Hello,

We sell pool equipment to private owners under our own brand and have it made under contract. We'd like a cordless tracked pool cleaner for family pools up to 12 x 8 m and 3 m deep. Our customers are tired of floating cables and of robots that clean only the floor. This one should scrub and vacuum the floor, the walls and the waterline. We expect to sell 20,000 a year as a mid-priced product, so cost matters, but not ahead of a dry battery.

It should run for 2 hours on a charge, draw at least 10 m³ of water an hour, hold back sand down to 0.2 mm and store 3 litres of debris. The owner must be able to empty it and renew the scrubbing surfaces at the poolside without tools.

It has to fit our shelf carton, so please stay within 400 x 400 mm in plan and 280 mm in height, and under 9 kg dry. People will pull it out of the pool by hand while it is still full of water, and it has to survive that every day.

It lives in chlorinated or salt water and dries in full sun. We need IP68 at 3 m. With the machine closed, a standard 12 mm test finger must not reach anything that spins in the pump. It must not run while it is on charge.

The contract maker is a plastics moulder with its own assembly line. It has no two-material presses. Assembly is by hand with screwdrivers and seasonal staff, so nothing should need adjusting, and no lead should fit the wrong socket.

Kind regards,
Product manager, pool care

The designer's answer:

**What the pool asks for**

A 12 x 8 m pool, 3 m deep, has 96 m² of floor and 120 m² of wall. At 11 m/min with a 224 mm brush, two hours sweep 11 x 0.224 x 120 = 296 m², so there is time for one full pass and part of a second.

Two loads size the structure. At 3 m the water presses on anything sealed with 0.3 bar. A robot of 8.1 kg, lifted with 7 litres of water in it at 1.2 g, pulls on its handle with 15.1 x 9.81 x 1.2 = 178 N; I use 180 N.

**Staying on a wall**

On a wall, only the pump can press the tracks on. A jet out of the tail would push the robot along but not against the wall, so the outlet points straight up from the deck. At an estimated 10.5 m³/h through about 1,470 mm² of open grille, the water leaves at 2.0 m/s and pushes back with 2.9 kg/s x 2.0 = 6 N.

The robot must therefore weigh little under water. The sealed box, two hollow shoulders on its lid, and foam in the nose and hood are sized to leave about 3 N. The battery lies at the bottom and the foam well above it, which keeps the robot upright.

**Where the dirt goes**

The dry parts and the basket compete for one tub. A flat basket above the sealed box would have the pump shaft through its middle, and sand would have to climb past the box top at 134 mm. I put the box in front and the basket behind it. Sand then rises only to the inlet neck's mouth at 62 mm, where a TPE flap falls shut behind it.

Water enters a 22 x 144 mm slot, passes 180 micron mesh inside the polypropylene basket's bars, and reaches the pump. The rear hood opens 115 degrees and the basket lifts out. Open, the hood stands past its balance point. A finger under the tail lip frees the latch and lifts the hood in one move.

**Keeping three shafts dry**

Battery, board and motors share one sealed unit of PBT-GF30, which keeps its size in water where nylon swells. Fourteen screws close the lid on a 3 mm cord in a 2.3 mm groove, a squeeze of 23%. Taken as a simply supported plate of 108 x 184 mm, the 3.5 mm lid sees 0.54 x 0.03 x 108² / 3.5² = 15 MPa at 0.3 bar. The pump opening and the gasket groove round it may nearly triple that, to some 40 MPa. PBT-GF30 breaks at about 130 MPa in a short test; creep and weld lines round the opening are still to be worked out.

Each shaft passes two 8 x 22 x 7 lip seals with grease between them. The seals' bore also centres the motor. It is moulded undersize and bored, because draft would spoil both fits.

**One motor per side for track and brush**

A gearmotor on the wheel's axis would put the track's pull on its shaft and seals. Instead, a 15-tooth pinion drives a 75-tooth ring gear moulded inside the front wheel. The pinion runs in its own bush and floats on the shaft's two flats, so the motor gives torque only.

The motor's 0.5 N m at 125 rpm becomes 2.2 N m at 25 rpm after losses, or 2.2 / 0.0715 = 31 N at each track. Climbing asks for about 3 N in all, and each brush half takes about 0.1 x 139 / 25 = 0.56 N m at its wheel. Grip will run out before torque does. At the 5 N m peak, the ring gear's teeth carry 5 / 0.056 = 89 N, about 10 MPa at their roots. If the brush jams, that peak goes through its 1-module gears, 7 mm wide: 5 / 5 / 0.01 = 100 N, about 45 MPa. Their fatigue life has to be worked out before release, and the current limit lowered or the gears widened if it is too short.

A separate motor for the brush would add another pair of seals and a driver. A second gear in the same ring turns each brush half through 20, 30 and 18 teeth, at 139 rpm. Gears that mesh are of acetal and PBT-GF30 in turn.

The tracks are TPU loops moulded 0.7% short, so they need no tensioner.

**A brush the owner can renew**

Moulding fins and core together needs the two-material press we don't have, and the owner would have to take the whole brush out to renew it. Each brush half is an extruded aluminium hexagon with a groove. Four split TPE rings wrap round it and hook in, and they come off with the brush in place. The fins reach 11.5 mm ahead of the front bumper and meet a wall first.

**The pump**

A 30 W motor stands upright on the lid and turns a 56 mm, four-blade impeller in a 58 mm duct. At 2,800 rpm and about 50 mm of pitch, the blades would sweep some 20 m³/h without slip. Against inlet, mesh and a wide-open grille I estimate 11.5 m³/h at 3.5 kPa. Guard bars and narrow slots raise that to 3.5 + 0.6 + 0.5 = 4.6 kPa at the same flow. If the pump's pressure falls in a straight line to nothing at 20 m³/h, the flow settles at about 10.5 m³/h and 3.9 kPa, still at 0.08 N m of the rated 0.1. Vanes on the motor's housing centre the duct, so nobody sets the tip gap. Between them, 24 bars moulded on the same housing guard the duct's foot.

**The lift**

Four screws join the handle to the front shell, 45 N each. Two tabs and the front bumper lead the load into the chassis and side frames. If one tab takes half, its slotted screw seat sees 90 / 18.4 = 5 MPa. The handle sits ahead of the middle, so the robot hangs tail down over its twelve drain slots.

**Materials and tools at 20,000 a year**

This volume pays for injection moulds, with slides where holes run sideways. Outer panels are ASA for the sun, and the tub, side frames, bottom cover and hood liner are ABS. The handle and impeller are PP-GF30. The pale trims are separate mouldings, since each press runs one material. The brush tube is cut from extruded bar, the mesh is die-cut and welded in, and the floats in the nose are sawn foam.

Motors, battery pack, seals, connectors, wall sensor and stainless screws are bought.

**Leads that fit one socket**

Button, charger and wall sensor each have a lead long enough to reach any socket on the lid. Their M8 connectors therefore have three different inserts: 3-pin A, 5-pin B and 4-pin A. A charger can't be plugged on to the 3.3 V rail. A plugged-in charger also holds the motors' supply open.

**Assembly and service**

The sealed unit is built separately, then screwed into the tub behind the brush. Floats, bottom cover, basket, gears and side frames follow. The top comes as one unit. Its right peg stands in a round hole and its left in a slot, which takes up the difference in width between two large mouldings. Pinions, wheels, tracks and wheel covers go on last, followed by the bumper screws.

For service, two tab screws under the open hood and two in the front bumper release the top.

**Check against the brief**

The model that follows doesn't have the longer tub, basket and fins asked for below, and they hold up its release.

- Size: met, 360 x 360 x 253 mm over brush, wheel covers and the charging cap's screw; under 380 mm long with the longer tub and fins.
- Mass under 9 kg: met on the specified 8.1 kg; to be weighed.
- Two hours: to be tested, with the draw measured. With 2.3 Ah cells, a new pack would give 22.2 V x 4.6 Ah / 51 W = 2.0 h, with no reserve for ageing or a higher draw. So it has dearer 3.2 Ah cells of the same size: aged to 80%, they give 22.2 x 6.4 x 0.8 / 51 = 2.2 h.
- 10 m³/h: estimated 10.5 with grille and guard bars, which leaves little reserve; to be tested. The loss through a loaded mesh has to be worked out too, and the impeller's pitch or speed raised if the flow falls under 10.
- 0.2 mm sand: met at the 0.18 mm mesh; leakage past the hood and bumper joints is to be tested.
- 3 litres: missed. The basket holds 2.9, or about 2.7 beside the inlet neck. The box in front limits its length. Tub and basket must grow 15 mm: 15 x 220 x 130 mm adds 0.43 litres and makes 3.1. Wheelbase, tracks and lifted load grow too.
- Emptying without tools: met; the hood's latch, the basket and the clip of its bottom door all work by hand.
- Renewing the brush without tools: the rings only hook in, but this is to be tested with the groove stopped facing the tub.
- IP68 at 3 m: to be tested.
- Lifting full of water: to be tested. The tab's screw seat sees 5 MPa, where ASA yields at about 40, but the rest of the path isn't worked out here. That must be done before release, for daily lifts too.
- Test finger: met on size. The grille's centre is closed and its slots are 5 to 5.4 mm wide. The finger's tapered tip sinks in about 4 mm, and the impeller's hub turns 19 mm below the grille's top. Slots of 8 mm and an open centre would let a small child's finger pass. With the hood open, a hand can reach the duct's foot, even with the basket in, through the 30 mm gap between basket and deck, and no switch senses the hood. There the bars and vanes leave gaps of less than 5 mm. A child's test finger, 5.6 mm thick, is still to be tried on grille and bars, as the bars can bend.
- No running on charge: met by the supply switch.
- Walls and waterline: to be tested. With 6 N of jet against 3 N of weight, the tracks need a friction coefficient of 0.5. My piece-by-piece estimate is 7.1 kg and 6.8 litres displaced. If the specified 8.1 kg proves true without more displacement, the weight is 13 N and the robot needs more foam. At the waterline the nose rises out and loses its lift; how high the robot can then hold itself is still to be calculated.
- Scrubbing: missed. The fins end level with the track lugs, so on a flat floor they only graze it. They must reach past the lugs, but by less than the 3 mm that they have under the tub; how far is to be tested, as they also lift the nose.
- No adjusting: met; track tension and tip gap come from the mouldings. How much tension the TPU loses by creep isn't known yet and needs a long-term test.
- Assembly with screwdrivers: missed in part. The mesh is welded, the flap staked, and seals, bushes and pins are pressed in, so the line also needs a welder, a staking tool and small presses; the maker must be asked whether it has them.
- Leads: met at the three lid sockets; the plugs on the board inside are still to be checked. Their types aren't specified yet, and each lead needs its own.
- Sun and pool water: to be tested. The latch spring is of 316 stainless steel, like the screws, as one of 304 would be the first suspect in salt water. The handle's PP-GF30 must be a UV-stabilised grade, which the model doesn't name yet.
- Cost: not costed.

One moulding risk remains: the front shell is 5.9 mm thick where the tabs meet its wall, so the first shots need a look for sink marks.

design.py (build123d, millimetres) builds the pieces and their assembly, and ends with product, the parts list, where each made piece names the folder of its shop programs. Its other words: bodies: what moves as one, the first standing still; joins: how the copies of a body hold; joints: a tree, each at 0 in the pose drawn; after: joints that move first; holds_by: the pair that keeps a setting, or hand, or load; stops: copies that meet at the end of a range; couples: gears, screws, belts and cables; rolls: how it runs on the floor; springs: their two ends; cables: drawn only; order: each copy with the way it comes from, and how far; show: about six seconds of the product at work; comes_out: pulls right out; along: threaded on before the wire is fixed; limbs: a latch, tab or flap that bends as part of its piece; yearly: how many are made in a year; spec: the ratings, loads, sizes and flows of such a product; drives: what moves each axis. Part 1 of 4:

FILE: design.py
"""Cordless tracked pool cleaner. X points to the roller, Y to the left, Z up; the origin is on the floor at mid-wheelbase."""

import functools
import math

from build123d import *


DRAFT, LEAD_IN = 0.6, 0.5
SIDES = (-1, 1)  # right, left

# Tapping screws: diameter -> pilot hole, clearance hole, boss, head, height of the head
TAPPING = {2.9: (2.3, 3.3, 6.2, 5.5, 2.4), 3.5: (2.8, 3.9, 7.6, 6.6, 2.9), 4.2: (3.3, 4.6, 9, 8, 3.5)}

# Tracks and wheels
AXLE_X, AXLE_Z = 90, 77.5
TRACK_Y, TRACK_WIDE = 137.5, 37.5  # inner edge, width
LIP_R, TOOTH_R, BAND_R, LUG_R = 68.8, 70, 73, 77.5
PITCH_R = (TOOTH_R + BAND_R) / 2  # the middle of the band, which keeps its length as it bends; the teeth of track and wheel have one pitch there
TRACK_SHORT = 1.4  # each end is moulded so far short of its wheel, and drawn so: fitted, the track is stretched 0.7% and pulls with 20 N
LUGS, TRACK_TEETH, WHEEL_TEETH = 64, 144, 80
WHEEL_Y, WHEEL_WIDE, ROOT_R, RIM_R = 138, 33.5, 66, 64
WEB_LOW, WEB_HIGH, GUIDE_HIGH, GUIDE_R = 21, 23.8, 22.5, TOOTH_R - 0.2  # the guide flange stands 2.3 deep before the track's high teeth
HIGH_TEETH_R, FLANGE_PLAY = 67.5, 0.25  # the high teeth pass 1 clear of the side cover
HIGH_TEETH_WIDE = WHEEL_Y - TRACK_Y + WEB_LOW - FLANGE_PLAY
HUB_D, HUB_LONG, BUSH_D, BUSH_FLANGE, STUB_D = 34, 29, 28, 1.5, 22.6
STUB_END, STUB_BORE = WHEEL_Y + HUB_LONG + 0.4, 17.1
COVER_R, COVER_BEVEL, COVER_HIGH, COVER_WALL = 67.5, 11, 8.5, 2.8
PLUG_THICK, PLUG_AF = 2.5, 8

# Gear train: the motor's pinion and the transfer gear run in the front wheel's ring gear; an idler takes the drive on to the roller
MODULE, ROLLER_MODULE, SHIFT, BACKLASH = 1.5, 1, 0.3, 0.2  # the backlash is in modules
RING_TEETH, PINION_TEETH, TRANSFER_TEETH, IDLER_TEETH, ROLLER_TEETH = 75, 15, 20, 30, 18
PINION_ANGLE, TRANSFER_ANGLE = 165, -72
GEAR_Y, GEAR_WIDE, GEAR_PLAY = 126.6, 7, 1
PINION_Y, PINION_END, PINION_HUB_Y, PINION_HUB_D = 141, 158.4, 107, 15
SPOUT_D, SPOUT_IN, SPOUT_OUT, PINION_BUSH_D, COUPLING_PLAY = 24, 119, 139.3, 19, 0.5  # the side frame's seat for the pinion's bush
TRANSFER_PIN_D, IDLER_PIN_D, SLEEVE_WALL, SLEEVE_FLAT, SLEEVE_FLANGE = 13, 20, 1.4, 0.8, 1.4

# Roller
ROLLER = (150, 42.5)  # the fins end level with the lugs
FIN_R, FINS, SKIN_R, FIN_SLIT, FIN_RINGS = 42.5, 24, 26, 1.2, 4
FIN_ROOT, FIN_TIP = 1.6, 1
TUBE_AF, TUBE_WALL = 40, 1.5
GROOVE_MOUTH, GROOVE_ROOM, GROOVE_HIGH, SKIN_SPLIT = 5.4, 8.6, 2.4, 1.4  # the tube's groove, in which both edges of a fin ring are hooked
ROLLER_IN, ROLLER_OUT, END_FLANGE = 3.9, 121, 2.5
JOURNAL_D, DRIVE_AF, JOURNAL_DEEP, SOCKET_DEEP = 12, 9.5, 11, 22
BUSH_SEAT_D, BUSH_SEAT_FLAT = 18, 17
SUPPORT_R, SUPPORT_HALF, SUPPORT_SCREWS = 31, 3.6, (138, 149)
TUBE_LONG = ROLLER_OUT - ROLLER_IN - 2 * END_FLANGE
RING_LONG = TUBE_LONG / FIN_RINGS

# Chassis and side frames
WALL_Y, FLOOR_Z, TUB_WALL, BAY_Z, TUB_END_Z = 125, 14, 3.3, 88, 124
TUB_NOSE, TUB_TAIL = 157, -151
FENDER_UNDER, FENDER_Z, SHELL_GAP = 163.7, 167, 0.2  # the shelf over each track shuts the tub against the shell
FRAME_R, FRAME_Y, FRAME_WALL = 72.5, 136.5, 2.5
SWELL, SWELL_R, GEAR_CASE_R = (115, 68), 54, 13.2  # the rim swells to the lugs' tips at the nose, and takes in the roller's gear
EAR_R, EAR_THICK, EAR_SCREW_IN, EAR_SCREW_ANGLE, EAR_NOTCH, EAR_NOTCH_DEEP = 26, 2.6, 6.3, 21.5, 6.6, 2.6
EAR_BOSS_Y = FRAME_Y - EAR_NOTCH_DEEP - FRAME_WALL
FRAME_SCREWS = [(way * x, z) for way in (1, -1) for x, z in ((118, 104), (66, 108), (62, 50))]
TOWERS, TOWER_Y = [(0, 122), (0, 62)], 162
PANEL_HALF, PANEL_TIP, PANEL_R, PANEL_WALL = 66.5, 62, 70.7, 3.2
TIP_RAMP, TIP_DROP = 3, 0.5  # the side cover's tips lead the track's teeth on where an obstacle presses the track in
FLOOD_X, FLOOD_WIDE, FLOOD_DEEP = 30, 16, 4  # notches in the top and bottom of side frames and covers let air out and water in and out
ARCH_TOP, ARCH_FOOT, ARCH_DEEP, ARCH_RIBS, ARCH_PITCH = 50, 13, 1.5, 7, 10.2
BUMPER_SCREW_Y, BUMPER_WALL, BUMPER_BACK, BUMPER_SEAT_THICK = 129, 2.5, 134, 2.2
BUMPER_SEATS, SEAT_HALF, SEAT_Y = {1: (160.5, 108), -1: (148.6, 124)}, 3.3, 132.6  # on the side frames, at the nose and the tail
# A bumper's band and brow in plan at each height: reach, radius of the bow, radius of the corners
BANDS = {1: {113: (178, 440, 34), 119: (180, 440, 34), 138: (176.5, 440, 33), 144: (169.5, 460, 30)},
         -1: {118: (160, 560, 28), 122: (164.5, 560, 28), 137: (162, 560, 28), 144: (155, 600, 24)}}
BROWS = {1: {100: (167.5, 2400, 4), 106: (171.5, 1500, 6), 112: (178.5, 800, 11), 118: (181, 560, 14), 125: (176.5, 460, 12), 132: (168, 460, 8),
             140: (156, 460, 4)},
         -1: {117: (161.5, 1150, 4), 123: (164, 900, 5), 128: (161.5, 850, 6), 134: (154, 850, 6), 140: (143, 850, 4)}}
INLET_X, INLET_LONG, INLET_WIDE = -57, 22, 144
BOTTOM_SCREWS = [(x, s * y) for s in SIDES for x, y in ((-79, 35), (-79, 89), (-34, 89))]
BOTTOM_Z, BOTTOM_FRONT, DRAIN_Y, DRAIN_THICK = 10.3, -26, 62, 1.5

# Shell
SHELL_WALL, SKIRT_Y, SKIRT_Z, ARCH_Z, ARCH_R = 3, 148.5, 143, 160, 110
CROWN_X, CROWN_TOP, CROWN_R, CAMBER_R = 5, 232, 248, 2500  # the top's radii, lengthwise and across
SEAM_X, SEAM_GAP, TRIM_GAP = 2.7, 2.6, 0.25  # between the front shell and the hood
SCARF_Z, SCARF_LEAN = 229, 25  # the trims' seam leans as the hood's edge travels, so that it shuts close
TRIM_THICK, LEDGE_TOP, LEDGE_UNDER = 2, -2.2, -4.5  # the ledge that carries a trim, from the crown
SHELL_SCREWS, SHELL_PEGS, NOSE_SCREWS = ([(x, s * y) for s in SIDES] for x, y in ((-13, 128), (76, 134), (146, 62)))
SHELL_PEG_D, FENDER_HOLE_D, FENDER_SLOT_LONG = 3.6, 3.9, 5.3  # the shell's right peg stands in a hole, its left one in a slot
TAB_Z, TAB_THICK, TAB_HALF, TAB_CHEEK, TAB_SLOT_LONG = 177, 3, 4, 2, 4.9  # the shell's tabs under the hood; the left one is slotted
# Outlines in plan: half width, the x where it is widest, radius of the sides, nose, its radius, tail, its radius, radii of the front and back corners
SHELL_ROWS = {136: (162, 5, 1100, 171.5, 450, -157.5, 700, 54, 26),
              180: (146.5, 5, 780, 165, 440, -138.5, 650, 47, 32),
              238: (120.5, 5, 450, 136, 400, -114, 550, 48, 40)}
TRIM_LINE = (120, 5, 1100, 157, 400, -132.5, 560, 40, 33)
PLATEAU_LINE = (112, -62, 200, 62, 320, -130, 900, 52, 20)  # at its foot, in its sloping plane
DECK_LINE = (94, 19, 115, 84, 900, -30.5, 250, 55, 22)
LINER_LINE = (108, -55, 700, -30, 3000, -124, 560, 12, 24)
FRONT_WELLS = [(x, s * y) for s in SIDES for x, y in ((50, 114), (106, 94), (142, 38))]
HOOD_WELLS = [(x, s * y) for s in SIDES for x, y in ((-43, 97), (-110, 93))]
LINER_WELLS, LUG_WELLS = HOOD_WELLS[::2], HOOD_WELLS[1::2]
DECK_WELLS = [(x, s * y) for s in SIDES for x, y in ((17, 84), (61, 73))]
WELL_DEEP, WELL_FLOOR = 11.5, 2.2
RIB_WELL, RIB_WELL_Z = FRONT_WELLS[-2], 188  # this well goes on as a tube, which leads the handle's rib round the screw's head

# Deck and its fittings
DECK_TOP, DECK_UNDER = 2.8, -0.8
DECK_RIM, DECK_GAP, STEP_WIDE, STEP_END, SKIRT_FOOT = 2.4, 0.9, 2, SEAM_X - 0.5, 218  # under the hood the rim has a step, on which the hood's trim shuts, and a skirt
PUMP_X, DUCT_D, DUCT_Z, COLLAR_D, COLLAR_Z, GRILLE_TILT = 26, 58, 195, 69, 234.2, 5
GRILLE_D, GRILLE_Z, GRILLE_SEAT, GRILLE_TOP, SPOKES = 64, 225.6, 230, 235.4, 6
GRILLE_LIP_D, GRILLE_LIP_Z, GRILLE_KEY = 56.8, 221.8, 3
GRILLE_RINGS = (7.05, 14.05, 21.05)  # the middles of the rings, which leave slots of 5; the first ring is closed
POCKET_BACK, POCKET_SPLIT, POCKET_FRONT, POCKET_HALF, POCKET_Z, POCKET_WALL = 63, 97, 129, 53.5, 190, 2.2
SHOULDER_TOP, SHOULDER_RIDGE, SHOULDER_FOOT, SHOULDER_HALF, SHOULDER_HEEL = 232.8, 53, 221, 59, 2.3  # their rails end so high on the handle's heels
HANDLE_X, HANDLE_Z, HANDLE_TILT, HANDLE_HALF, HEEL_X, HANDLE_RAKE = 94, 217, 19, 65, 77, 17
# The handle from its left foot to its middle: (y, z) outside and inside, its back and front edge, and how full the section is
HANDLE_ROWS = [((66.3, 0), (54.6, 0), -17.8, 15.6, 6), ((64.7, 3.2), (54.2, 2), -17.6, 15, 5), ((62.9, 7.2), (53.2, 4), -15.6, 14.5, 4),
               ((59.9, 11), (51.3, 5.7), -14.7, 14.5, 3.5), ((54.8, 13.8), (48.5, 6.8), -14.3, 14.5, 3.3), ((46.5, 15.6), (44, 7.6), -14, 14.5, 3.2),
               ((35, 16.8), (34.5, 8.3), -14, 14.5, 3.2), ((18, 17.6), (18, 8.9), -14, 14.5, 3.2), ((0, 17.8), (0, 9.1), -14, 14.5, 3.2)]
TONGUE_THICK, HANDLE_PAD, HANDLE_SEAT = 3.6, 7, 8.9  # under each foot: the deck's tongue, the shell's pad and the faces for the screws
HANDLE_SCREWS = [(x, s * 59.8) for s in SIDES for x in (-7, 9.5)]
VENT = (7, 76)
SOCKET, SOCKET_Z, SOCKET_UNDER, CAP_D, CAP_Z, CAP_HIGH = (16, 60), 234.6, 229, 27, 235.4, 14
CAP_THREAD, CAP_PITCH, CAP_THREAD_LONG, BARREL_HIGH = 20, 1, 6.1, 4.3  # the socket enters 3.5, and the tap's lead of 2.5 lies beyond
CAP_SEAL_R, CAP_CORD_D, CAP_GROOVE_WIDE, CAP_GROOVE_DEEP = 11.6, 1.2, 1.6, 0.9  # for an O-ring 22 x 1.2
TETHER_LONG, TETHER_THICK = 28, 1.1
BUTTON, BUTTON_D, BUTTON_FLOOR, BUTTON_Z, BUTTON_TOP, BUTTON_TILT, BUTTON_TRAVEL = (75, -95), 26, 206, 212, 220.5, 12, 1.5
PLUNGER_D, PLUNGER_GRIP = 6, 5.6
SENSOR_Z, SENSOR_D, SENSOR_SEAT, SENSOR_BACK = 162, 16, 166, 162

# Hood
HINGE_X, HINGE_Y, HINGE_Z = 25, 107, 218  # the pins lie under the front shell
HOOD_OPENS = 115  # it balances at 101, and so stays open on a slope of 10 degrees
ARM_CRANK, ARM_KNEE, ARM_LEAD, ARM_THICK, ARM_WIDE = 35.5, 6, 20, 7, 11
ARM_PLATE_Z, ARM_PLATE_BACK, ARM_PLATE_FRONT, ARM_PLATE_HALF, ARM_SCREW_X, ARM_SCREW_PITCH = 201, -27, -8, 17.5, -17.5, 21
BLOCK_Z, BLOCK_THICK, BLOCK_BORE, BLOCK_SCREW_X, BLOCK_SCREW_PITCH = 205.5, 4.5, 3.92, 35, 27
LINER_X, LINER_Z, LINER_TILT, LINER_WALL = -80, 193, 18, 2.2
LINER_RIM, LUG_LONG, SIDE_RIBS, TAIL_RIBS = 4, 12, (-54, -72, -88), (36, 58, 76)
PAD_THICK, PAD_LINE = 5, [(-37, 50.5), (43, 50.5), (43, 86), (31, 89), (23, 103), (-8, 103), (-36, 74)]  # the left pad on the liner's floor
FIELD_BACK, FIELD_FRONT, FIELD_HALF, FIELD_DEEP = -32, 28, 49, 7  # the liner's sunk field, over the basket's handle
FLOAT_BACK, FLOAT_FRONT, FLOAT_HALF, FLOAT_Z = -31, 43, 85, FIELD_DEEP + LINER_WALL  # the float on that field's back
FLOAT_TAIL, FLOAT_THICK, FLOAT_NOSE = 2.4, 7, 5.2  # its thickness behind, in the middle and in front
LATCH_X, LATCH_Z, LATCH_OPENS, LATCH_PIN_D, LIP_HALF, LEVER_HALF, HOOK_HALF = -142.5, 166, 7, 3, 21, 11.8, 10
LATCH_HALF, LATCH_BACK, LATCH_ROOF, LATCH_TOP, LATCH_NUB = 15, -17.5, 10.8, 14.2, 1.9  # the housing, from the latch's pin
LATCH_SCREWS = [(-129, s * 21) for s in SIDES]
SPRING_UP, SPRING_FRONT, SPRING_LONG, SPRING_FREE, SPRING_D, SPRING_WIRE = 7.3, -4.2, 11, 14, 5, 0.6
LATCH_LEDGE, LATCH_HOLE_LONG = 145, 9  # the hook catches 2 deep under the ledge, and swings 3.2

# Sealed unit
BOX_BACK, BOX_FRONT, BOX_HALF, BOX_Z, BOX_TOP, BOX_WALL, BOX_CORNER, FLANGE, FLANGE_THICK = -14, 94, 92, 20, 130, 3.6, 12, 11, 4.5
LID_THICK, CORD_D, GROOVE_WIDE, GROOVE_DEEP = 3.5, 3, 3.9, 2.3
LID_TOP = BOX_TOP + LID_THICK
LID_SCREWS = [(x, y) for x in (BOX_BACK - 7, BOX_FRONT + 7) for y in range(-80, 81, 40)] + [(x, s * (BOX_HALF + 7)) for x in (22, 71) for s in SIDES]
BOX_POSTS = [(x, s * 68) for x in (2, 78) for s in SIDES]
BOX_PEGS, BOX_PEG_D, BOX_PEG_LONG = BOX_POSTS[2:], 9, 2  # these two posts stand in a hole and a slot of the chassis
MOTOR_D, MOTOR_PCD, SPIGOT_D, SPIGOT_LONG = 42, 35, 21.96, 3
SHAFT_D, SHAFT_FLAT, SHAFT_AF, FLAT_LONG, FLAT_RAMP = 8, 7, 5.5, 13.2, 2.2  # the pump's shaft has one flat, a gearmotor's two
GEARMOTOR_Y, GEARMOTOR_LONG, SHAFT_END, MOTOR_PAD_Y = 87.5, 68, 119.5, 92.5
SCREW_CORD_D, SCREW_GROOVE_DEEP, WASHER_THICK, WASHER_SQUEEZED = 0.8, 0.62, 1.5, 1.2  # seals of the motors' screws and of the lid's sockets
SEAT_D, SEAL_WIDE = 22, 7  # one bore takes a motor's spigot and two 8 x 22 x 7 lip seals, with grease between them
SEAT_LONG = SPIGOT_LONG + 2 * SEAL_WIDE
PUMP_FACE, PUMP_LONG, PUMP_ROOF, PUMP_SHAFT_END, PUMP_SEAL_R, LUG_PCD, LUG_HIGH = 178, 44, 3.5, 210, 33.5, 86, 11
TURRET_D, TURRET_WALL, TURRET_ROUND, TURRET_RIBS = 68, 3.3, 6, 28
VANES, VANE_TOP, VANE_PLAY = 4, 203, 0.1  # they centre the deck's duct on the pump
GUARD_BARS, GUARD_IN, GUARD_OUT, GUARD_GAP = 28, 29, 32, 0.8  # places round the duct's foot, of which the vanes take four; radii; room under the foot
SLINGER_D, SLINGER_THICK = 26, 1.5
IMPELLER_Z, IMPELLER_D, IMPELLER_HIGH, BLADES, BLADE_Z, BLADE_THICK = 197, 56, 19.5, 4, 13, 2.2
PACK_X, PACK = 40, (70, 114, 40)
PACK_Z = BOX_Z + BOX_WALL
STRIP, STRIP_SQUEEZED, STRIP_Y = (50, 10, 2), 1.3, 19  # foam between the pack and its cradle
CRADLE_Z, CRADLE_FRONT, CRADLE_THICK, BOARD_Z = PACK_Z + PACK[2] + STRIP_SQUEEZED, 86, 2.5, 113
BOARD_X, BOARD_SIZE, BOARD_THICK, BOARD_HOLE_D, MOTOR_PLUG_X, PACK_PLUG_X = 41, (86, 116), 1.6, 3.2, 14, 29
BOARD_HOLES = [(x, y) for x in (-38, 38) for y in (-53, 53)]
LID_SOCKETS = [(76, -72), (76, 72), (76, 0)]  # switch, charger, sensor
HEADERS = [(76, 36), (76, -36), (76, -18)]  # their places on the board, each about 100 of lead away, so that the lid lifts to unplug them
PLUG_D, PLUG_LONG, PLUG_SEAT, PLUG_THREAD, PLUG_CONTACTS, LEAD_D, PIGTAIL_D = 10, 26, 4.5, 6, 10, 3.5, 2.2
DOME_BACK, DOME_FRONT, DOME_IN, DOME_OUT, DOME_HIGH, DOME_SLOPE, DOME_WALL = -10.5, 59, 43, 88, 34, 45, 3  # the lid's shoulders, full of air
FLOAT_BAR, NOSE_FLOAT_LONG, NOSE_FLOAT_AT = (46, 44), 114, (129, 4)  # shoulders and floats leave the robot 3 N of weight under water

# Basket
BASKET_BACK, BASKET_FRONT, BASKET_HALF, BASKET_Z, BASKET_WALL, BASKET_DRAFT = -136, -35.5, 113, 28, 2, 1
BASKET_TOP, BASKET_TILT, BASKET_KNEE, BASKET_HEEL = 172.6, 17, -113, 57
BASKET_X = (BASKET_BACK + BASKET_FRONT) / 2
BASKET_REACH, GUIDE_PLAY = -33.2, 0.5  # of the front wall's ribs and the door's lip, which pass the deck; to the tub's guides
RIB_FOOT, RIB_FULL = -35.1, 132  # the ribs rise from that x to their full reach at that z, so that the open door lies on them with its far end
DOOR_THICK, DOOR_HINGE, DOOR_PIN_D, KNUCKLE_Y, KNUCKLE_R, DOOR_OPENS = 2, (-29.5, 31.5), 3, 100, 3.2, 269
MESH_THICK, MESH_CORNER, MESH_LAP = 0.3, 1.5, 2.6
KEEPER_HALF, KEEPER_LOW, KEEPER_HIGH, KEEPER_OUT, BARB_OUT = 14.5, 59, 99, 3.6, 2.4  # out from the basket's foot
BAIL_HALF, BAIL_HIGH, BAIL_THICK = 39, 24, 4  # 20 for the fingers; the shut hood holds the basket down by this handle
NECK_HIGH, NECK_WALL, NECK_SCREW_Y, SHELF_HALF, FLAP_THICK, PEG_X, PEGS = 34, 2, 83, 64, 1.5, 17, (-54, -18, 18, 54)
CLIP_HALF, CLIP_OPENS, BARB_Z, PEG_D, PEG_HEAD_D, PEG_HEAD_HIGH, FLAP_ROOT = 11, 11, 74, 3, 5.2, 1.1, 3


def lean(depth, draft=DRAFT):
    """How far a drafted wall moves over that depth."""
    return abs(depth) * math.tan(math.radians(draft))


def polar(radius, angle, centre=(0, 0)):
    return centre[0] + radius * math.cos(math.radians(angle)), centre[1] + radius * math.sin(math.radians(angle))


def rod(d, z0, z1, at=(0, 0), draft=DRAFT):
    """A round post or hole, d across at z0 and narrower toward z1."""
    plane = Plane((*at, z0), x_dir=(1, 0, 0), z_dir=(0, 0, math.copysign(1, z1 - z0)))
    if draft:
        return Solid.make_cone(d / 2, d / 2 - lean(z1 - z0, draft), abs(z1 - z0), plane)
    return Solid.make_cylinder(d / 2, abs(z1 - z0), plane)


def drawn(sketch, z0, z1, draft=DRAFT):
    """The sketch at z0, drawn out to z1 and narrowing on the way."""
    solid = Solid.extrude(sketch.face().moved(Pos(0, 0, z0)), Vector(0, 0, z1 - z0))
    walls = [face for face in solid.faces() if abs(face.normal_at().Z) < 0.5]
    return solid.draft(walls, Plane((0, 0, z0), z_dir=(0, 0, z1 - z0)), draft) if draft else solid


def slab(x0, x1, y0, y1, z0, z1, r=0, draft=DRAFT):
    """A block with that plan at z0, narrowing toward z1."""
    with BuildSketch() as plan:
        with Locations(((x0 + x1) / 2, (y0 + y1) / 2)):
            Rectangle(abs(x1 - x0), abs(y1 - y0))
        if r:
            fillet(plan.vertices(), r)
    return drawn(plan.sketch, z0, z1, draft)


def block(x0, x1, y0, y1, z0, z1):
    return Solid.make_box(abs(x1 - x0), abs(y1 - y0), abs(z1 - z0), Plane((min(x0, x1), min(y0, y1), min(z0, z1))))


def outline(points):
    return Face(Wire.make_polygon(points))


def across(points, y0, y1):
    """A side profile of (x, z) points, run straight from y0 to y1."""
    return Solid.extrude(outline([(x, y0, z) for x, z in points]), Vector(0, y1 - y0, 0))


def athwart(points, x0, x1):
    """A cross profile of (y, z) points, run straight from x0 to x1."""
    return Solid.extrude(outline([(x0, y, z) for y, z in points]), Vector(x1 - x0, 0, 0))


def turned(points):
    """A profile of (radius, z) points, revolved."""
    return Solid.revolve(outline([(r, 0, z) for r, z in points]), 360, Axis.Z)


def post(d, z0, z1, at=(0, 0)):
    """A drafted pin or journal with a lead-in at its tip."""
    r, way = d / 2 - lean(z1 - z0), math.copysign(LEAD_IN, z1 - z0)
    return turned([(0, z0), (d / 2, z0), (r + lean(LEAD_IN), z1 - way), (r - LEAD_IN, z1), (0, z1)]).moved(Pos(*at))


def bore(d, z0, z1):
    """A drafted bore with a lead-in at its mouth."""
    way = math.copysign(LEAD_IN, z1 - z0)
    return turned([(0, z0), (d / 2 + LEAD_IN, z0), (d / 2 - lean(LEAD_IN), z0 + way), (d / 2 - lean(z1 - z0), z1), (0, z1)])


def hexagon(flats):
    return outline([polar(flats / math.sqrt(3), 60 * k) for k in range(6)])


def flatted(d, flat):
    """A shaft's section with one flat."""
    with BuildSketch() as section:
        Circle(d / 2)
        with Locations((flat, 0)):
            Rectangle(d, d, mode=Mode.SUBTRACT)
    return section.sketch


def two_flats(d, flats):
    with BuildSketch() as section:
        Circle(d / 2)
        Rectangle(flats, 2 * d, mode=Mode.INTERSECT)
    return section.sketch


def around(shape, count, start=0):
    return [shape.moved(Rot(0, 0, start + 360 * k / count)) for k in range(count)]


def both_sides(*shapes):
    return [*shapes, *(shape.mirror(Plane.XZ) for shape in shapes)]


def flank(side, x, z, y, turn=0):
    """The place of a piece whose own z points outward on that side, and whose own x points at that angle above the nose."""
    c, s = polar(1, turn)
    return Location(Plane((x, side * y, z), x_dir=(c, 0, s), z_dir=(0, side, 0)))


def tilted(x, z, angle):
    """A frame on the centre plane whose z leans toward the nose."""
    return Pos(x, 0, z) * Rot(0, angle, 0)


def upward(x, y, z):
    """The place of a screw that is driven up from below."""
    return Pos(x, y, z) * Rot(180, 0, 0)


def boss(size, face, root, at):
    return rod(TAPPING[size][2] + 2 * lean(face - root), root, face, at)


def pilot(size, mouth, end, at=(0, 0)):
    return rod(TAPPING[size][0] + lean(mouth - end), mouth, end, at)


def clearance(size, z0, z1, at=(0, 0)):
    return rod(TAPPING[size][1], z0, z1, at, 0)


def cross_slot(wide, long, z0, z1, at):
    """A slot that runs along y, and takes up the difference in width between two mouldings."""
    with BuildSketch() as plan:
        with Locations(at):
            SlotOverall(long, wide, rotation=90)
    return drawn(plan.sketch, z0, z1, 0)


def shaft_socket(mouth, end):
    """The bore that takes the pump's flatted shaft."""
    more = 0.04 + 2 * lean(mouth - end)
    return drawn(flatted(SHAFT_D + more, SHAFT_FLAT + more), mouth, end)


def gear_outline(count, module, shift, z, thin, ring=False):
    """Involute teeth of 20 degrees, one of them on +x; for a ring gear, the gaps between its teeth."""
    pitch, pressure = module * count / 2, math.radians(20)
    base = pitch * math.cos(pressure)
    tip = pitch + module * ((1.25 if ring else 1) + shift) - thin
    root = pitch - module * ((1 if ring else 1.25) - shift) - thin
    thick = module * (math.pi / 2 + 2 * shift * math.tan(pressure) + (1 if ring else -1) * BACKLASH / 2)
    involute = lambda angle: math.tan(angle) - angle
    half = lambda r: math.degrees(thick / (2 * pitch) + involute(pressure) - involute(math.acos(min(base / r, 1))) - thin / (r * math.cos(pressure)))
    edges = []
    for k in range(count):
        spot = lambda r, way, k=k: Vector(*polar(r, 360 * k / count + way * half(r)), z)
        edges += [Edge.make_three_point_arc(spot(root, -1), spot((root + 2 * tip) / 3, -1), spot(tip, -1)),
                  Edge.make_line(spot(tip, -1), spot(tip, 1)),
                  Edge.make_three_point_arc(spot(tip, 1), spot((root + 2 * tip) / 3, 1), spot(root, 1)),
                  Edge.make_line(spot(root, 1), spot(root, -1, k + 1))]
    return Wire(edges)


def gear(count, z0, z1, shift=0, ring=False, module=MODULE):
    """Teeth of full thickness at z0, drafted toward z1."""
    thin = lean(z1 - z0) * (-1 if ring else 1)
    return Solid.make_loft([gear_outline(count, module, shift, z0, 0, ring), gear_outline(count, module, shift, z1, thin, ring)], ruled=True)


def between(a, to_a, b, to_b):
    """The point at those distances from a and from b, to the left of the line from a to b."""
    gap = math.dist(a, b)
    return polar(to_a, bearing(a, b) + math.degrees(math.acos((to_a ** 2 + gap ** 2 - to_b ** 2) / (2 * to_a * gap))), a)


def bearing(a, b):
    return math.degrees(math.atan2(b[1] - a[1], b[0] - a[0]))


def meshed(turn, count, line, other):
    """How a gear stands that meshes, in the direction line, with one of count teeth standing at turn."""
    return line + 180 + ((line - turn) * count + 180) / other


FRONT_AXLE = (AXLE_X, AXLE_Z)
PINION = polar(MODULE * (RING_TEETH - PINION_TEETH) / 2, PINION_ANGLE, FRONT_AXLE)
TRANSFER = polar(MODULE * (RING_TEETH - PINION_TEETH) / 2, TRANSFER_ANGLE, FRONT_AXLE)
IDLER = between(TRANSFER, ROLLER_MODULE * (TRANSFER_TEETH + IDLER_TEETH) / 2, ROLLER, ROLLER_MODULE * (IDLER_TEETH + ROLLER_TEETH) / 2)
EAR_SCREWS = [polar(SWELL_R - EAR_SCREW_IN, bearing(SWELL, ROLLER) + way * EAR_SCREW_ANGLE, SWELL) for way in SIDES]
LOOP_X = AXLE_X - TRACK_SHORT
WHEEL_TURN = 90 + 180 / WHEEL_TEETH
PINION_TURN, TRANSFER_TURN = (a + (WHEEL_TURN - a) * RING_TEETH / PINION_TEETH for a in (PINION_ANGLE, TRANSFER_ANGLE))
IDLER_TURN = meshed(TRANSFER_TURN, TRANSFER_TEETH, bearing(TRANSFER, IDLER), IDLER_TEETH)
FIN_TURN = 12
ROLLER_TURN = min((meshed(IDLER_TURN, IDLER_TEETH, bearing(IDLER, ROLLER), ROLLER_TEETH) + 360 * k / ROLLER_TEETH for k in range(ROLLER_TEETH)),
                  key=lambda turn: abs(turn % (360 / FINS) - FIN_TURN))

HANDLE_AT = tilted(HANDLE_X, HANDLE_Z, HANDLE_TILT)
LINER_AT = tilted(LINER_X, LINER_Z, -LINER_TILT)
LATCH_AT = tilted(LATCH_X, LATCH_Z, -90)  # on the latch's pin: z out of the tail, x up
BASKET_TOP_AT = tilted(BASKET_X, BASKET_TOP, -BASKET_TILT)


# ---------------------------------------------------------------- Shell, trims and deck

def crown_height(x, y, lift=0):
    return CROWN_TOP - CAMBER_R + math.sqrt((CAMBER_R - CROWN_R + math.sqrt((CROWN_R + lift) ** 2 - (x - CROWN_X) ** 2)) ** 2 - y ** 2)


@functools.cache
def crown(lift=0):
    """All that lies under the arched top, raised by lift."""
    with BuildPart() as barrel:
        with BuildSketch(Plane.XZ):
            with BuildLine():
                arc = CenterArc((0, CAMBER_R - CROWN_R), CROWN_R + lift, 20, 140)
                Line(arc @ 1, arc @ 0)
            make_face()
        revolve(axis=Axis.X, revolution_arc=9)
    return barrel.part.solid().moved(Pos(CROWN_X, 0, CROWN_TOP - CAMBER_R) * Rot(-4.5, 0, 0))


def oval(line, grow=0):
    """A plan of four long arcs with round corners."""
    half, widest, side_r, nose, nose_r, tail, tail_r, front, back = line
    with BuildSketch() as plan:
        with Locations(Location((nose - nose_r, 0), 180)):
            Circle(nose_r + grow)
        with Locations((tail + tail_r, 0)):
            Circle(tail_r + grow, mode=Mode.INTERSECT)
        for side in SIDES:
            with Locations(Location((widest, side * (half - side_r)), -90 * side)):
                Circle(side_r + grow, mode=Mode.INTERSECT)
        fillet(plan.vertices().sort_by(Axis.X)[-2:], front + grow)
        fillet(plan.vertices().sort_by(Axis.X)[:2], back + grow)
    return plan.sketch


def fence(line, grow=0):
    """An upright body on that plan, which gives a thin skin its edge."""
    return drawn(oval(line, grow), 165, 245, 0)


@functools.cache
def shell_body(inset=0, top=0):
    """The shell as one solid: leaning walls, an upright facet over each track and the arched top."""
    with BuildPart() as body:
        add(Solid.make_loft([oval(row, -inset).wire().moved(Pos(0, 0, z)) for z, row in SHELL_ROWS.items()]))
        add(slab(-200, 200, inset - SKIRT_Y, SKIRT_Y - inset, 130, 245, draft=1), mode=Mode.INTERSECT)
        add(crown(top), mode=Mode.INTERSECT)
        if not inset:
            fillet(body.faces().sort_by(Axis.Z)[-1].edges(), 2.5)
    return body.part.solid()


def shell_room(more=0):
    """What the shell leaves free for the fenders and the bumpers' rims."""
    return shell_body(SHELL_WALL + SHELL_GAP + more, LEDGE_UNDER)


def arch_profile(lift=0):
    """The side profile under the shell's lower edge, which arches over the tracks."""
    with BuildSketch() as profile:
        with Locations((0, ARCH_Z - ARCH_R)):
            SlotCenterToCenter(2 * AXLE_X, 2 * (ARCH_R + lift))
        with Locations((0, SKIRT_Z + lift)):
            Rectangle(520, 240, align=(Align.CENTER, Align.MAX))
    return profile.sketch


def under_shell(lift=0):
    return drawn(arch_profile(lift), -220, 220, 0).moved(Location(Plane.XZ))


def past_seam(way, gap):
    """All that lies ahead of (1) or behind (-1) the seam."""
    return block(SEAM_X + way * gap / 2, way * 260, -220, 220, 100, 280)


def behind_face(x, z):
    """All that lies behind a drafted face through that point."""
    return across([(x - lean(z - 100), 100), (x + lean(280 - z), 280), (-260, 280), (-260, 100)], -220, 220)


def behind_front_shell():
    return behind_face(SEAM_X + SEAM_GAP / 2, 196)


def past_scarf(way):
    """All that lies ahead of (1) or behind (-1) the seam between the trims."""
    return block(way * TRIM_GAP / 2, way * 260, -220, 220, -160, 160).moved(tilted(SEAM_X, SCARF_Z, SCARF_LEAN))


def well_face(at):
    """The height at which a trim's or the deck's boss stands in its well."""
    return round(crown_height(*at) - WELL_DEEP, 1)


def well(size, at):
    return rod(TAPPING[size][2] + 5, 240, well_face(at) - WELL_FLOOR, at)


def well_room(size, at):
    return [rod(TAPPING[size][2] + 1.4, 240, well_face(at), at), clearance(size, well_face(at) - WELL_FLOOR - 1, well_face(at) + 1, at)]


def well_boss(size, at, top):
    """A boss that hangs from a skin into its well."""
    with BuildPart() as stud:
        add(boss(size, well_face(at), 238, at))
        add(crown(top), mode=Mode.INTERSECT)
    return stud.part


def well_pilot(size, at):
    return pilot(size, well_face(at), well_face(at) + 9.2, at)


def pocket(x0, x1, wall):
    """The finger pocket under the handle, or with wall its outside."""
    return slab(x0 - wall, x1 + wall, -POCKET_HALF - wall - 1, POCKET_HALF + wall + 1, 240, POCKET_Z - wall, r=9 + wall, draft=2)


def handle_room(gap):
    """The plan of the deck's two seats for the handle."""
    return slab(72, 109.5 + gap, -HANDLE_HALF - 1.5 - gap, HANDLE_HALF + 1.5 + gap, 195, 245, r=4, draft=0)


BLOCK_SCREWS = [(BLOCK_SCREW_X, s * HINGE_Y + k * BLOCK_SCREW_PITCH / 2) for s in SIDES for k in (-1, 1)]
ARM_SCREWS = [(ARM_SCREW_X, s * HINGE_Y + k * ARM_SCREW_PITCH / 2) for s in SIDES for k in (-1, 1)]
STOP_X, STOP_SLOPE = 7, math.radians(HOOD_OPENS - 90 - ARM_LEAD)
STOP_Z = HINGE_Z + (ARM_THICK / 2 + (HINGE_X - STOP_X) * math.sin(STOP_SLOPE)) / math.cos(STOP_SLOPE)
LIP_X = SEAM_X - 7
SENSOR_AT = tilted(0, SENSOR_Z, 90)


def sensor_bore():
    return [rod(SENSOR_D + 0.6, 175, SENSOR_SEAT, draft=1).moved(SENSOR_AT), rod(12.4, 175, SENSOR_BACK - 0.01, draft=1).moved(SENSOR_AT)]


def shell_ribs():
    """On the left: the hinge arm's stop, and the ribs that lead its load, the hinge's and the handle's into the side wall."""
    near, far, low = HINGE_Y - ARM_WIDE / 2 - 0.7, HINGE_Y + ARM_WIDE / 2 + 0.7, 218.8
    inner, outer = HINGE_Y - BLOCK_SCREW_PITCH / 2, HINGE_Y + BLOCK_SCREW_PITCH / 2
    stop = [(inner, low), (near - 0.1, low), (near, STOP_Z), (far, STOP_Z), (far + 0.2, 212), (140, 186), (140, 235), (inner, 235)]
    hinge = [(inner, 213), (near - 3.2, 213), (near - 3.2, low), (far + 3.2, low), (far + 3.2, 213), (outer + 4.5, 211), (140, 186), (140, 235),
             (inner, 235)]
    deck_well = DECK_WELLS[-1]
    brace = slab(4, math.dist(deck_well, (BLOCK_SCREW_X, inner)), -1.4, 1.4, 235, 211.8)
    return [slab(STOP_X - lean(235 - STOP_Z), STOP_X + 3.4, 80, 145, 235, 180) & athwart(stop, 0, 20),
            slab(BLOCK_SCREW_X - 1.6, BLOCK_SCREW_X + 1.6, 80, 145, 235, 180) & athwart(hinge, BLOCK_SCREW_X - 10, BLOCK_SCREW_X + 10),
            slab(STOP_X + 0.5, BLOCK_SCREW_X, inner - 1.4, inner + 1.4, 235, low),
            brace.moved(Pos(*deck_well) * Rot(0, 0, bearing(deck_well, (BLOCK_SCREW_X, inner))))]


def under_handle(level):
    return block(-60, 60, -90, 90, -60, -level).moved(HANDLE_AT)


def handle_screw_spots(level):
    return [(spot.X, spot.Y) for spot in ((HANDLE_AT * Pos(x, y, -level)).position for x, y in HANDLE_SCREWS)]


def handle_slots(top, bottom):
    """The holes for the handle's leaning screws between those levels, drawn upright for the mould."""
    half, wide = (bottom - top) * math.sin(math.radians(HANDLE_TILT)) / 2 + 2.1, TAPPING[3.5][1] / 2
    return [slab(x - half, x + half, y - wide, y + wide, 195, 230, r=wide - 0.1, draft=0) for x, y in handle_screw_spots((top + bottom) / 2)]


def handle_beams():
    """On the left: a beam under the handle's pad, from the deck's well to the nose screw, and a rib from its middle through a trim's well to the side wall."""
    start, end, middle = DECK_WELLS[-1], NOSE_SCREWS[-1], (96, 68.5)
    long = math.dist(start, end)
    beam = slab(4, long - 2, -1.7, 1.7, 235, 165) & across([(0, 211), (22, 199), (48, 189), (long, 170), (long, 235), (0, 235)], -5, 5)
    rib = slab(0, 80, -1.6, 1.6, 235, 165) & across([(0, 196), (20, 194), (80, 168), (80, 235), (0, 235)], -5, 5)
    return [beam.moved(Pos(*start) * Rot(0, 0, bearing(start, end))), rib.moved(Pos(*middle) * Rot(0, 0, bearing(middle, RIB_WELL))),
            rod(TAPPING[2.9][2] + 5, 240, RIB_WELL_Z, RIB_WELL)]


def handle_pads():
    """The handle's screws go through these and the deck's tongues, so that the shell carries the robot."""
    pads = slab(73, 109.5, -HANDLE_HALF - 1.5, HANDLE_HALF + 1.5, 195, 230, r=4, draft=0) - under_handle(HANDLE_PAD)
    faces = [rod(8.4, 222, 195, at) - under_handle(HANDLE_SEAT) for at in handle_screw_spots(HANDLE_SEAT)]
    return [pads & under_handle(TONGUE_THICK)] + [face & under_handle(HANDLE_PAD - 1) for face in faces]


def nose_core(at, more=0):
    return rod(4.8 + more, 195, SKIRT_Z + 13.5 - more / 2, at)


def shell_tab():
    """The left tab, which reaches back under the hood; the top comes off by the two screws in the tabs and the two in the bumper."""
    (x, y), top = SHELL_SCREWS[1], TAB_Z + TAB_THICK
    root = across([(LIP_X, TAB_Z), (STOP_X + 1, 198), (STOP_X + 1, 235), (LIP_X + lean(235 - TAB_Z), 235)], 100, 150)
    gusset = across([(x - 5.5, TAB_Z), (LIP_X, TAB_Z), (LIP_X + 0.3, 196), (x, top), (x - 5.5, top)], 100, 150)
    cheeks = [side & slab(-30, 30, y + way * TAB_HALF, y + way * (TAB_HALF + TAB_CHEEK), TAB_Z, 235, draft=draft) for way in SIDES for side,
              draft in ((root, -DRAFT), (gusset, DRAFT))]
    under = shell_body(SHELL_WALL + 0.8, LEDGE_UNDER - 0.8) + (shell_body(SHELL_WALL / 2, -3.3) - behind_front_shell())
    return [block(x - 5.5, LIP_X, y - TAB_HALF - 0.2, y + TAB_HALF + 0.2, TAB_Z, top)] + [wall & under for wall in cheeks]

@functools.cache
def make_front_shell():
    with BuildPart() as room:
        add(shell_body(SHELL_WALL, LEDGE_UNDER))
        # Feet that stand on the fenders, wells for the trim and the deck, bosses for the hinges
        add([rod(5.6, 215, FENDER_Z, at) for at in SHELL_PEGS]
            + [slab(x - 1.4, x + 1.4, y, math.copysign(155, y), 215, FENDER_Z) for x, y in SHELL_PEGS], mode=Mode.SUBTRACT)
        add([post(SHELL_PEG_D, FENDER_Z, FENDER_Z - 4, at) for at in SHELL_PEGS], mode=Mode.SUBTRACT)
        add([well(2.9, at) for at in FRONT_WELLS] + [well(3.5, at) for at in DECK_WELLS], mode=Mode.SUBTRACT)
        add([boss(3.5, BLOCK_Z + BLOCK_THICK, 232, at) for at in BLOCK_SCREWS], mode=Mode.SUBTRACT)
        add(both_sides(*shell_ribs(), *handle_beams()), mode=Mode.SUBTRACT)
        # The sensor's seat
        add([rod(18, SENSOR_BACK, 175, draft=0).moved(SENSOR_AT), block(SENSOR_BACK, 175, -9, 9, SENSOR_Z, 185)], mode=Mode.SUBTRACT)
    with BuildPart() as lip:  # lies behind the seam, under the hood's sides
        add(shell_body(SHELL_WALL + 0.25, LEDGE_UNDER - 0.5))
        add(block(LIP_X - 1, SEAM_X + 6, -160, 160, FENDER_Z + 1, 240) - behind_face(LIP_X, TAB_Z), mode=Mode.INTERSECT)
        add((shell_body(SHELL_WALL / 2, -3.3) & block(LIP_X, SEAM_X + 6, -160, 160, FENDER_Z + 1, 240)) - behind_front_shell())
        add(shell_body(SHELL_WALL + 2.2, LEDGE_UNDER), mode=Mode.SUBTRACT)
    with BuildPart() as shell:
        add(shell_body())
        add(fence(TRIM_LINE, 0.25) - crown(LEDGE_TOP), mode=Mode.SUBTRACT)
        add(room.part, mode=Mode.SUBTRACT)
        add([under_shell(), behind_front_shell()], mode=Mode.SUBTRACT)
        add(lip.part)
        add(both_sides(*shell_tab()) + [boss(3.5, SKIRT_Z, 195, at) & crown(-3.3) for at in NOSE_SCREWS] + handle_pads())
        # Openings in the ledge under the trim
        add(handle_slots(TONGUE_THICK, HANDLE_SEAT), mode=Mode.SUBTRACT)
        add([pocket(-20, POCKET_FRONT, POCKET_WALL + 0.6), rod(29, 215, 240, SOCKET, 0), rod(BUTTON_D + 14, 205, 240, BUTTON, 0)]
            + both_sides(block(0, STOP_X, HINGE_Y - ARM_WIDE / 2 - 0.6, HINGE_Y + ARM_WIDE / 2 + 0.6, 220, 240)), mode=Mode.SUBTRACT)
        add([cut for at in FRONT_WELLS for cut in well_room(2.9, at)] + [cut for at in DECK_WELLS for cut in well_room(3.5, at)], mode=Mode.SUBTRACT)
        add(both_sides(rod(TAPPING[2.9][3] + 1.5, RIB_WELL_Z, well_face(RIB_WELL) - WELL_FLOOR, RIB_WELL)), mode=Mode.SUBTRACT)
        add([clearance(3.5, TAB_Z, TAB_Z + TAB_THICK, SHELL_SCREWS[0]),
             cross_slot(TAPPING[3.5][1], TAB_SLOT_LONG, TAB_Z, TAB_Z + TAB_THICK, SHELL_SCREWS[1])]
            + [cut for at in NOSE_SCREWS for cut in (pilot(3.5, SKIRT_Z, SKIRT_Z + 11.5, at), nose_core(at))], mode=Mode.SUBTRACT)
        add([pilot(3.5, BLOCK_Z + BLOCK_THICK, BLOCK_Z + BLOCK_THICK + 11.5, at) for at in BLOCK_SCREWS] + sensor_bore(), mode=Mode.SUBTRACT)
    return shell.part


def latch_notch():
    return slab(-170, -133.5, -LATCH_HALF - 0.8, LATCH_HALF + 0.8, 135, LATCH_Z + LATCH_TOP + 0.3)


def arm_seat():
    """A frame of ribs round the left hinge arm's bosses, tied to the side wall."""
    lines = [HINGE_Y + way * ARM_SCREW_PITCH / 2 for way in SIDES]
    back = [(lines[0] - 1.2, ARM_PLATE_Z), (HINGE_Y + ARM_PLATE_HALF + 0.5, ARM_PLATE_Z), (142, 186), (142, 240), (lines[0] - 1.2, 240)]
    return [slab(ARM_PLATE_BACK, ARM_PLATE_BACK + 2.8, 80, 145, 235, 180) & athwart(back, -40, 0),
            slab(ARM_PLATE_FRONT - 2.6, ARM_PLATE_FRONT, lines[0] - 1.3, 140, 235, ARM_PLATE_Z),
            *[slab(ARM_PLATE_BACK + 1, ARM_PLATE_FRONT - 1, y - 1.4, y + 1.4, 235, ARM_PLATE_Z) for y in lines]]


def latch_boss(at):
    """A boss for the latch's housing, tied to the tail wall."""
    face = LATCH_Z + LATCH_TOP
    return [boss(2.9, face, 200, at), slab(at[0] - 12, at[0], at[1] - 2.2, at[1] + 2.2, 200, face + 0.5)]


HOOD_RIBS = (-62, -98)


@functools.cache
def make_hood():
    with BuildPart() as room:
        add(shell_body(SHELL_WALL, LEDGE_UNDER))
        add(both_sides(*[slab(x - 1.1, x + 1.1, 115, 150, 225, FENDER_Z + 2) - shell_body(SHELL_WALL + 2.5, LEDGE_UNDER - 2.5) for x in HOOD_RIBS]),
            mode=Mode.SUBTRACT)
        add([well(2.9, at) for at in HOOD_WELLS] + [boss(3.5, ARM_PLATE_Z, 235, at) for at in ARM_SCREWS], mode=Mode.SUBTRACT)
        add(both_sides(*arm_seat()) + [stud for at in LATCH_SCREWS for stud in latch_boss(at)], mode=Mode.SUBTRACT)
    with BuildPart() as hood:
        add(shell_body())
        add(fence(TRIM_LINE, 0.25) - crown(LEDGE_TOP), mode=Mode.SUBTRACT)
        add(room.part, mode=Mode.SUBTRACT)
        add([under_shell(), past_seam(1, -SEAM_GAP), fence(DECK_LINE, 3)], mode=Mode.SUBTRACT)
        add(fence(TRIM_LINE, 0.25) & past_seam(1, -SEAM_GAP - 2) & block(-9, 9, -130, 130, 221, 240), mode=Mode.SUBTRACT)  # the ledge swings past the front trim
        add([latch_notch()] + [pilot(2.9, LATCH_Z + LATCH_TOP, LATCH_Z + LATCH_TOP + 7.4, at) for at in LATCH_SCREWS], mode=Mode.SUBTRACT)
        add([cut for at in HOOD_WELLS for cut in well_room(2.9, at)]
            + [pilot(3.5, ARM_PLATE_Z, ARM_PLATE_Z + 21.5, at) for at in ARM_SCREWS], mode=Mode.SUBTRACT)
    return hood.part


def plateau(inset=0):
    """The raised field round the handle, which grows out of the crown toward the nose."""
    barrel = rod(2 * (CROWN_R - 1.2 - inset), -150, 150, (CROWN_X + 9, CROWN_TOP - CROWN_R), 0).moved(Location(Plane.XZ))
    return (drawn(oval(PLATEAU_LINE, -1.3 * inset), -6, 20, 28).moved(tilted(82, 211.4, 17)) & barrel) & past_seam(1, 3 + 40 * inset)


def spine(inset=0):
    """The raised field at the tail."""
    return slab(1.3 * inset - 39, 42 - 1.3 * inset, 1.3 * inset - 68, 68 - 1.3 * inset, -14, -inset, r=34 - 1.3 * inset,
                draft=40).moved(tilted(-100, 211, -18.5))


def button_dish(lower=0):
    r = BUTTON_D / 2
    return turned([(0, 0), (r, 0), (r + 8, 5), (r + 11, 12), (0, 12)]).moved(Pos(*BUTTON, BUTTON_TOP - 0.6 - lower) * Rot(0, 14, 0))


def over_handle_seat(gap, level):
    return handle_room(gap) & block(-60, 60, -90, 90, level, 60).moved(HANDLE_AT)


@functools.cache
def make_front_trim():
    with BuildPart() as trim:
        add(crown() & fence(TRIM_LINE) & past_scarf(1))
        add(plateau() - fence(DECK_LINE, -3))
        add([crown(-TRIM_THICK), plateau(TRIM_THICK)], mode=Mode.SUBTRACT)
        add([well_boss(2.9, at, -0.5) for at in FRONT_WELLS])
        # The front of the finger pocket, and the button's well
        add([cup & under for cup in (pocket(80, POCKET_FRONT, POCKET_WALL), rod(BUTTON_D + 6.4, 240, BUTTON_FLOOR - 2.5, BUTTON) + button_dish(2.4))
             for under in (crown(-0.8), plateau(0.8))])
        add([pocket(60, POCKET_FRONT, 0), block(-10, POCKET_SPLIT + 0.1, -60, 60, 180, 245), over_handle_seat(0.3, -4.2), fence(DECK_LINE, 0.3),
             handle_room(0.3) - pocket(60, POCKET_FRONT, POCKET_WALL + 0.3)], mode=Mode.SUBTRACT)
        add([button_dish(), rod(BUTTON_D + 1.4, 240, BUTTON_FLOOR, BUTTON), rod(12.3, BUTTON_FLOOR - 3, BUTTON_FLOOR + 1, BUTTON, 0)],
            mode=Mode.SUBTRACT)
        add([well_pilot(2.9, at) for at in FRONT_WELLS], mode=Mode.SUBTRACT)
    return trim.part


@functools.cache
def make_hood_trim():
    with BuildPart() as trim:
        add(crown() & fence(TRIM_LINE) & past_scarf(-1))
        add(spine() - crown(-1))
        add([crown(-TRIM_THICK), spine(TRIM_THICK) & block(-200, -92, -150, 150, 150, 260), fence(DECK_LINE, DECK_GAP - 0.2)], mode=Mode.SUBTRACT)
        add([well_boss(2.9, at, -0.5) for at in HOOD_WELLS])
        add([well_pilot(2.9, at) for at in HOOD_WELLS], mode=Mode.SUBTRACT)
    return trim.part


def over_grille(z):
    return block(-60, 60, -60, 60, 0, 30).moved(tilted(PUMP_X, z, GRILLE_TILT))


def duct_radius(z):
    return DUCT_D / 2 + lean(GRILLE_LIP_Z - z)


def duct_bore():
    """The impeller's duct, with a flared mouth, a lip that the grille snaps under, and the grille's seat."""
    r, lip, seat, flare = DUCT_D / 2, GRILLE_LIP_D / 2, GRILLE_D / 2, DUCT_Z + 1.8
    return turned([(0, 180), (r + 1.7, 180), (r + 1.5, DUCT_Z - 0.1), (duct_radius(flare), flare), (r, GRILLE_LIP_Z), (lip, GRILLE_LIP_Z),
                   (lip + 0.1, GRILLE_SEAT - 0.6), (lip + 0.7, GRILLE_SEAT),
                   (seat + 0.15, GRILLE_SEAT), (seat + 0.45, 245), (0, 245)]).moved(Pos(PUMP_X, 0, 0))


def deck_pocket(wall=0):
    """The back of the finger pocket, which slopes up to the shoulders' ridge; with wall, its outside."""
    rows = ((SHOULDER_FOOT - 1, POCKET_BACK + 1.5, POCKET_HALF - 0.4, 9), (SHOULDER_TOP + 1, SHOULDER_RIDGE - 1, POCKET_HALF + 2, 3))
    slope = Solid.make_loft([slab(x - 1.35 * wall, 139, -half - wall, half + wall, z, z + 1, r=r + wall, draft=0).faces().sort_by(Axis.Z)[0].outer_wire()
                             for z, x, half, r in rows], ruled=True)
    return pocket(POCKET_BACK, 140, wall) + slope


def shoulders(inset=0):
    """They stand up from the deck beside the outlet, and run forward as two rails into the handle's heels."""
    flank_line = [(SHOULDER_HALF - inset, SHOULDER_TOP - inset), (HANDLE_HALF + 1.3 - 1.2 * inset, 223 - inset / 2), (HANDLE_HALF + 1.4 - 1.2 * inset, 218)]
    with BuildPart() as rails:
        add(athwart(flank_line + [(-y, z) for y, z in flank_line[::-1]], 32, HEEL_X - 1.6 * inset))
        add(block(-70, 0, -90, 90, -40, SHOULDER_HEEL - inset).moved(HANDLE_AT), mode=Mode.INTERSECT)
        if not inset:
            fillet([edge for edge in rails.edges() if 40 < edge.center().X < 70 and edge.center().Z > 227], 1.8)
    return rails.part


def deck_rim():
    """The rim stands on the front shell's ledge; behind the seam it carries the step and the skirt. So it keeps the pool out of the pump's chamber."""
    wall = drawn(oval(DECK_LINE), 212, 240) - drawn(oval(DECK_LINE, -DECK_RIM), 212, 240)
    step = drawn(oval(DECK_LINE, STEP_WIDE - 0.1), SKIRT_FOOT, 240) & crown(-TRIM_THICK - 0.1) & block(-100, STEP_END, -120, 120, 200, 245)
    return [(wall & crown(0.3)) - [crown(LEDGE_TOP), handle_room(0.6)],
            step - [drawn(oval(DECK_LINE, -DECK_RIM), 212, 240), drawn(oval(DECK_LINE, -0.4), 212, 240) & crown(LEDGE_UNDER)]]


TETHER_FOOT = (SOCKET[0] - TETHER_LONG, SOCKET[1])


@functools.cache
def make_deck():
    with BuildPart() as deck:
        add(crown(DECK_TOP) & drawn(oval(DECK_LINE), 212, 240))
        fillet(deck.faces().sort_by(Axis.Z)[-1].edges(), 1.5)
        add(shoulders())
        add([crown(DECK_UNDER), shoulders(3.4)], mode=Mode.SUBTRACT)
        add(deck_rim())
        # Finger pocket and the seats of the handle's feet
        add([deck_pocket(POCKET_WALL) & block(0, POCKET_SPLIT - 0.05, -80, 80, 180, 245) & under for under in (crown(0.5), shoulders(1.5))])
        add(handle_room(0) & block(-30, 30, -90, 90, -TONGUE_THICK, 0).moved(HANDLE_AT))
        add([deck_pocket(), over_handle_seat(0.1, 0) & block(HEEL_X, 120, -90, 90, 190, 245), rod(COLLAR_D - 1.5, 226, 240, (PUMP_X, 0), 0)],
            mode=Mode.SUBTRACT)
        # Outlet collar, duct and the socket's pad
        under_skin = (crown(0.5) + shoulders(1.5)) - deck_pocket(POCKET_WALL / 2)
        collar = [rod(COLLAR_D, 223.5, 242, (PUMP_X, 0), 1) - under_skin, rod(COLLAR_D - 0.8, 233, 223.5, (PUMP_X, 0))]
        add([ring - over_grille(COLLAR_Z) for ring in collar] + [rod(DUCT_D + 6, 225, DUCT_Z, (PUMP_X, 0)), rod(CAP_D - 1, SOCKET_UNDER, SOCKET_Z, SOCKET, 2)])
        add([well_boss(3.5, at, 1) for at in DECK_WELLS])
        # Relief for the gate's scar under the handle's left foot
        add(slab(-3.5, 3.5, 62.5, HANDLE_HALF + 2.5, 0.1, -0.4, draft=25).moved(HANDLE_AT), mode=Mode.SUBTRACT)
        add([duct_bore(), rod(16.5, SOCKET_Z + 1, SOCKET_UNDER - 1, SOCKET)], mode=Mode.SUBTRACT)
        add([pilot(3.5, well_face(at), well_face(at) + 12.3, at) for at in DECK_WELLS], mode=Mode.SUBTRACT)
        add(handle_slots(0, TONGUE_THICK), mode=Mode.SUBTRACT)
        add(block(-GRILLE_KEY / 2 - 0.25, GRILLE_KEY / 2 + 0.25, 27, 30.9, GRILLE_SEAT - 2.2, GRILLE_SEAT + 1).moved(Pos(PUMP_X, 0)),
            mode=Mode.SUBTRACT)
        # Air vents, and the slot for the tether
        add([rod(3.6, 240, 222, (VENT[0], s * VENT[1]), 1) for s in SIDES], mode=Mode.SUBTRACT)
        add(block(-0.8, 0.8, -1.6, 1.6, 222, 240).moved(Pos(*TETHER_FOOT)), mode=Mode.SUBTRACT)
    return deck.part


def handle_section(side, outside, inside, back, front, full):
    """A rounded section across the bridge, which is raked toward the nose; its two halves lean in from the parting."""
    outer, inner = (Vector(z * math.tan(math.radians(HANDLE_RAKE)), side * y, z) for y, z in (outside, inside))
    middle, half = (outer + inner) / 2, (outer - inner) / 2
    bow = [(s, (1 - s ** full) ** (1 / full) * (1 - 0.06 * s)) for s in (0, 0.3, 0.55, 0.75, 0.9, 0.98)]
    line = bow + [(1, 0)] + [(s, -t) for s, t in bow[::-1]]
    return Wire([Edge.make_spline([middle + half * t + Vector(edge * s, 0, 0) for s, t in line[::way]],
                                  parameters=[0, 4.4, 8, 11, 13.4, 15.2, 17.8, 20.4, 22.2, 24.6, 27.6, 31.2, 35.6])
                 for edge, way in ((front, 1), (back, -1))])


def handle_cores():
    """The hollows under the grip and in its feet."""
    roof = [(56.5, 0), (56.2, 8.2), (46, 11.7), (30, 13.3)]
    vault = Solid.extrude(outline([(-10, y, z) for y, z in roof + [(-y, z) for y, z in roof[::-1]]]), Vector(30, 0, 0))
    return [slab(-7, 13, -60, 60, -1, 14, draft=1) & vault] + both_sides(slab(-3.6, 6.2, 58.5, 62.1, 0, 5, r=1.5, draft=4),
                                                                         slab(-14, -10.2, 57.8, 62.6, 0, 2.6, r=1.5, draft=4))


def make_handle():
    """A rounded bridge whose feet spread into the deck's rails."""
    with BuildPart() as handle:
        add(Solid.make_loft([handle_section(1, *row) for row in HANDLE_ROWS] + [handle_section(-1, *row) for row in HANDLE_ROWS[-2::-1]]))
        add(handle_cores() + [pilot(3.5, 0, 7.7, at) for at in HANDLE_SCREWS], mode=Mode.SUBTRACT)
    return handle.part


GRILLE_TAB_R, GRILLE_BORE_R = GRILLE_LIP_D / 2 - 0.15, GRILLE_LIP_D / 2 - 1.35
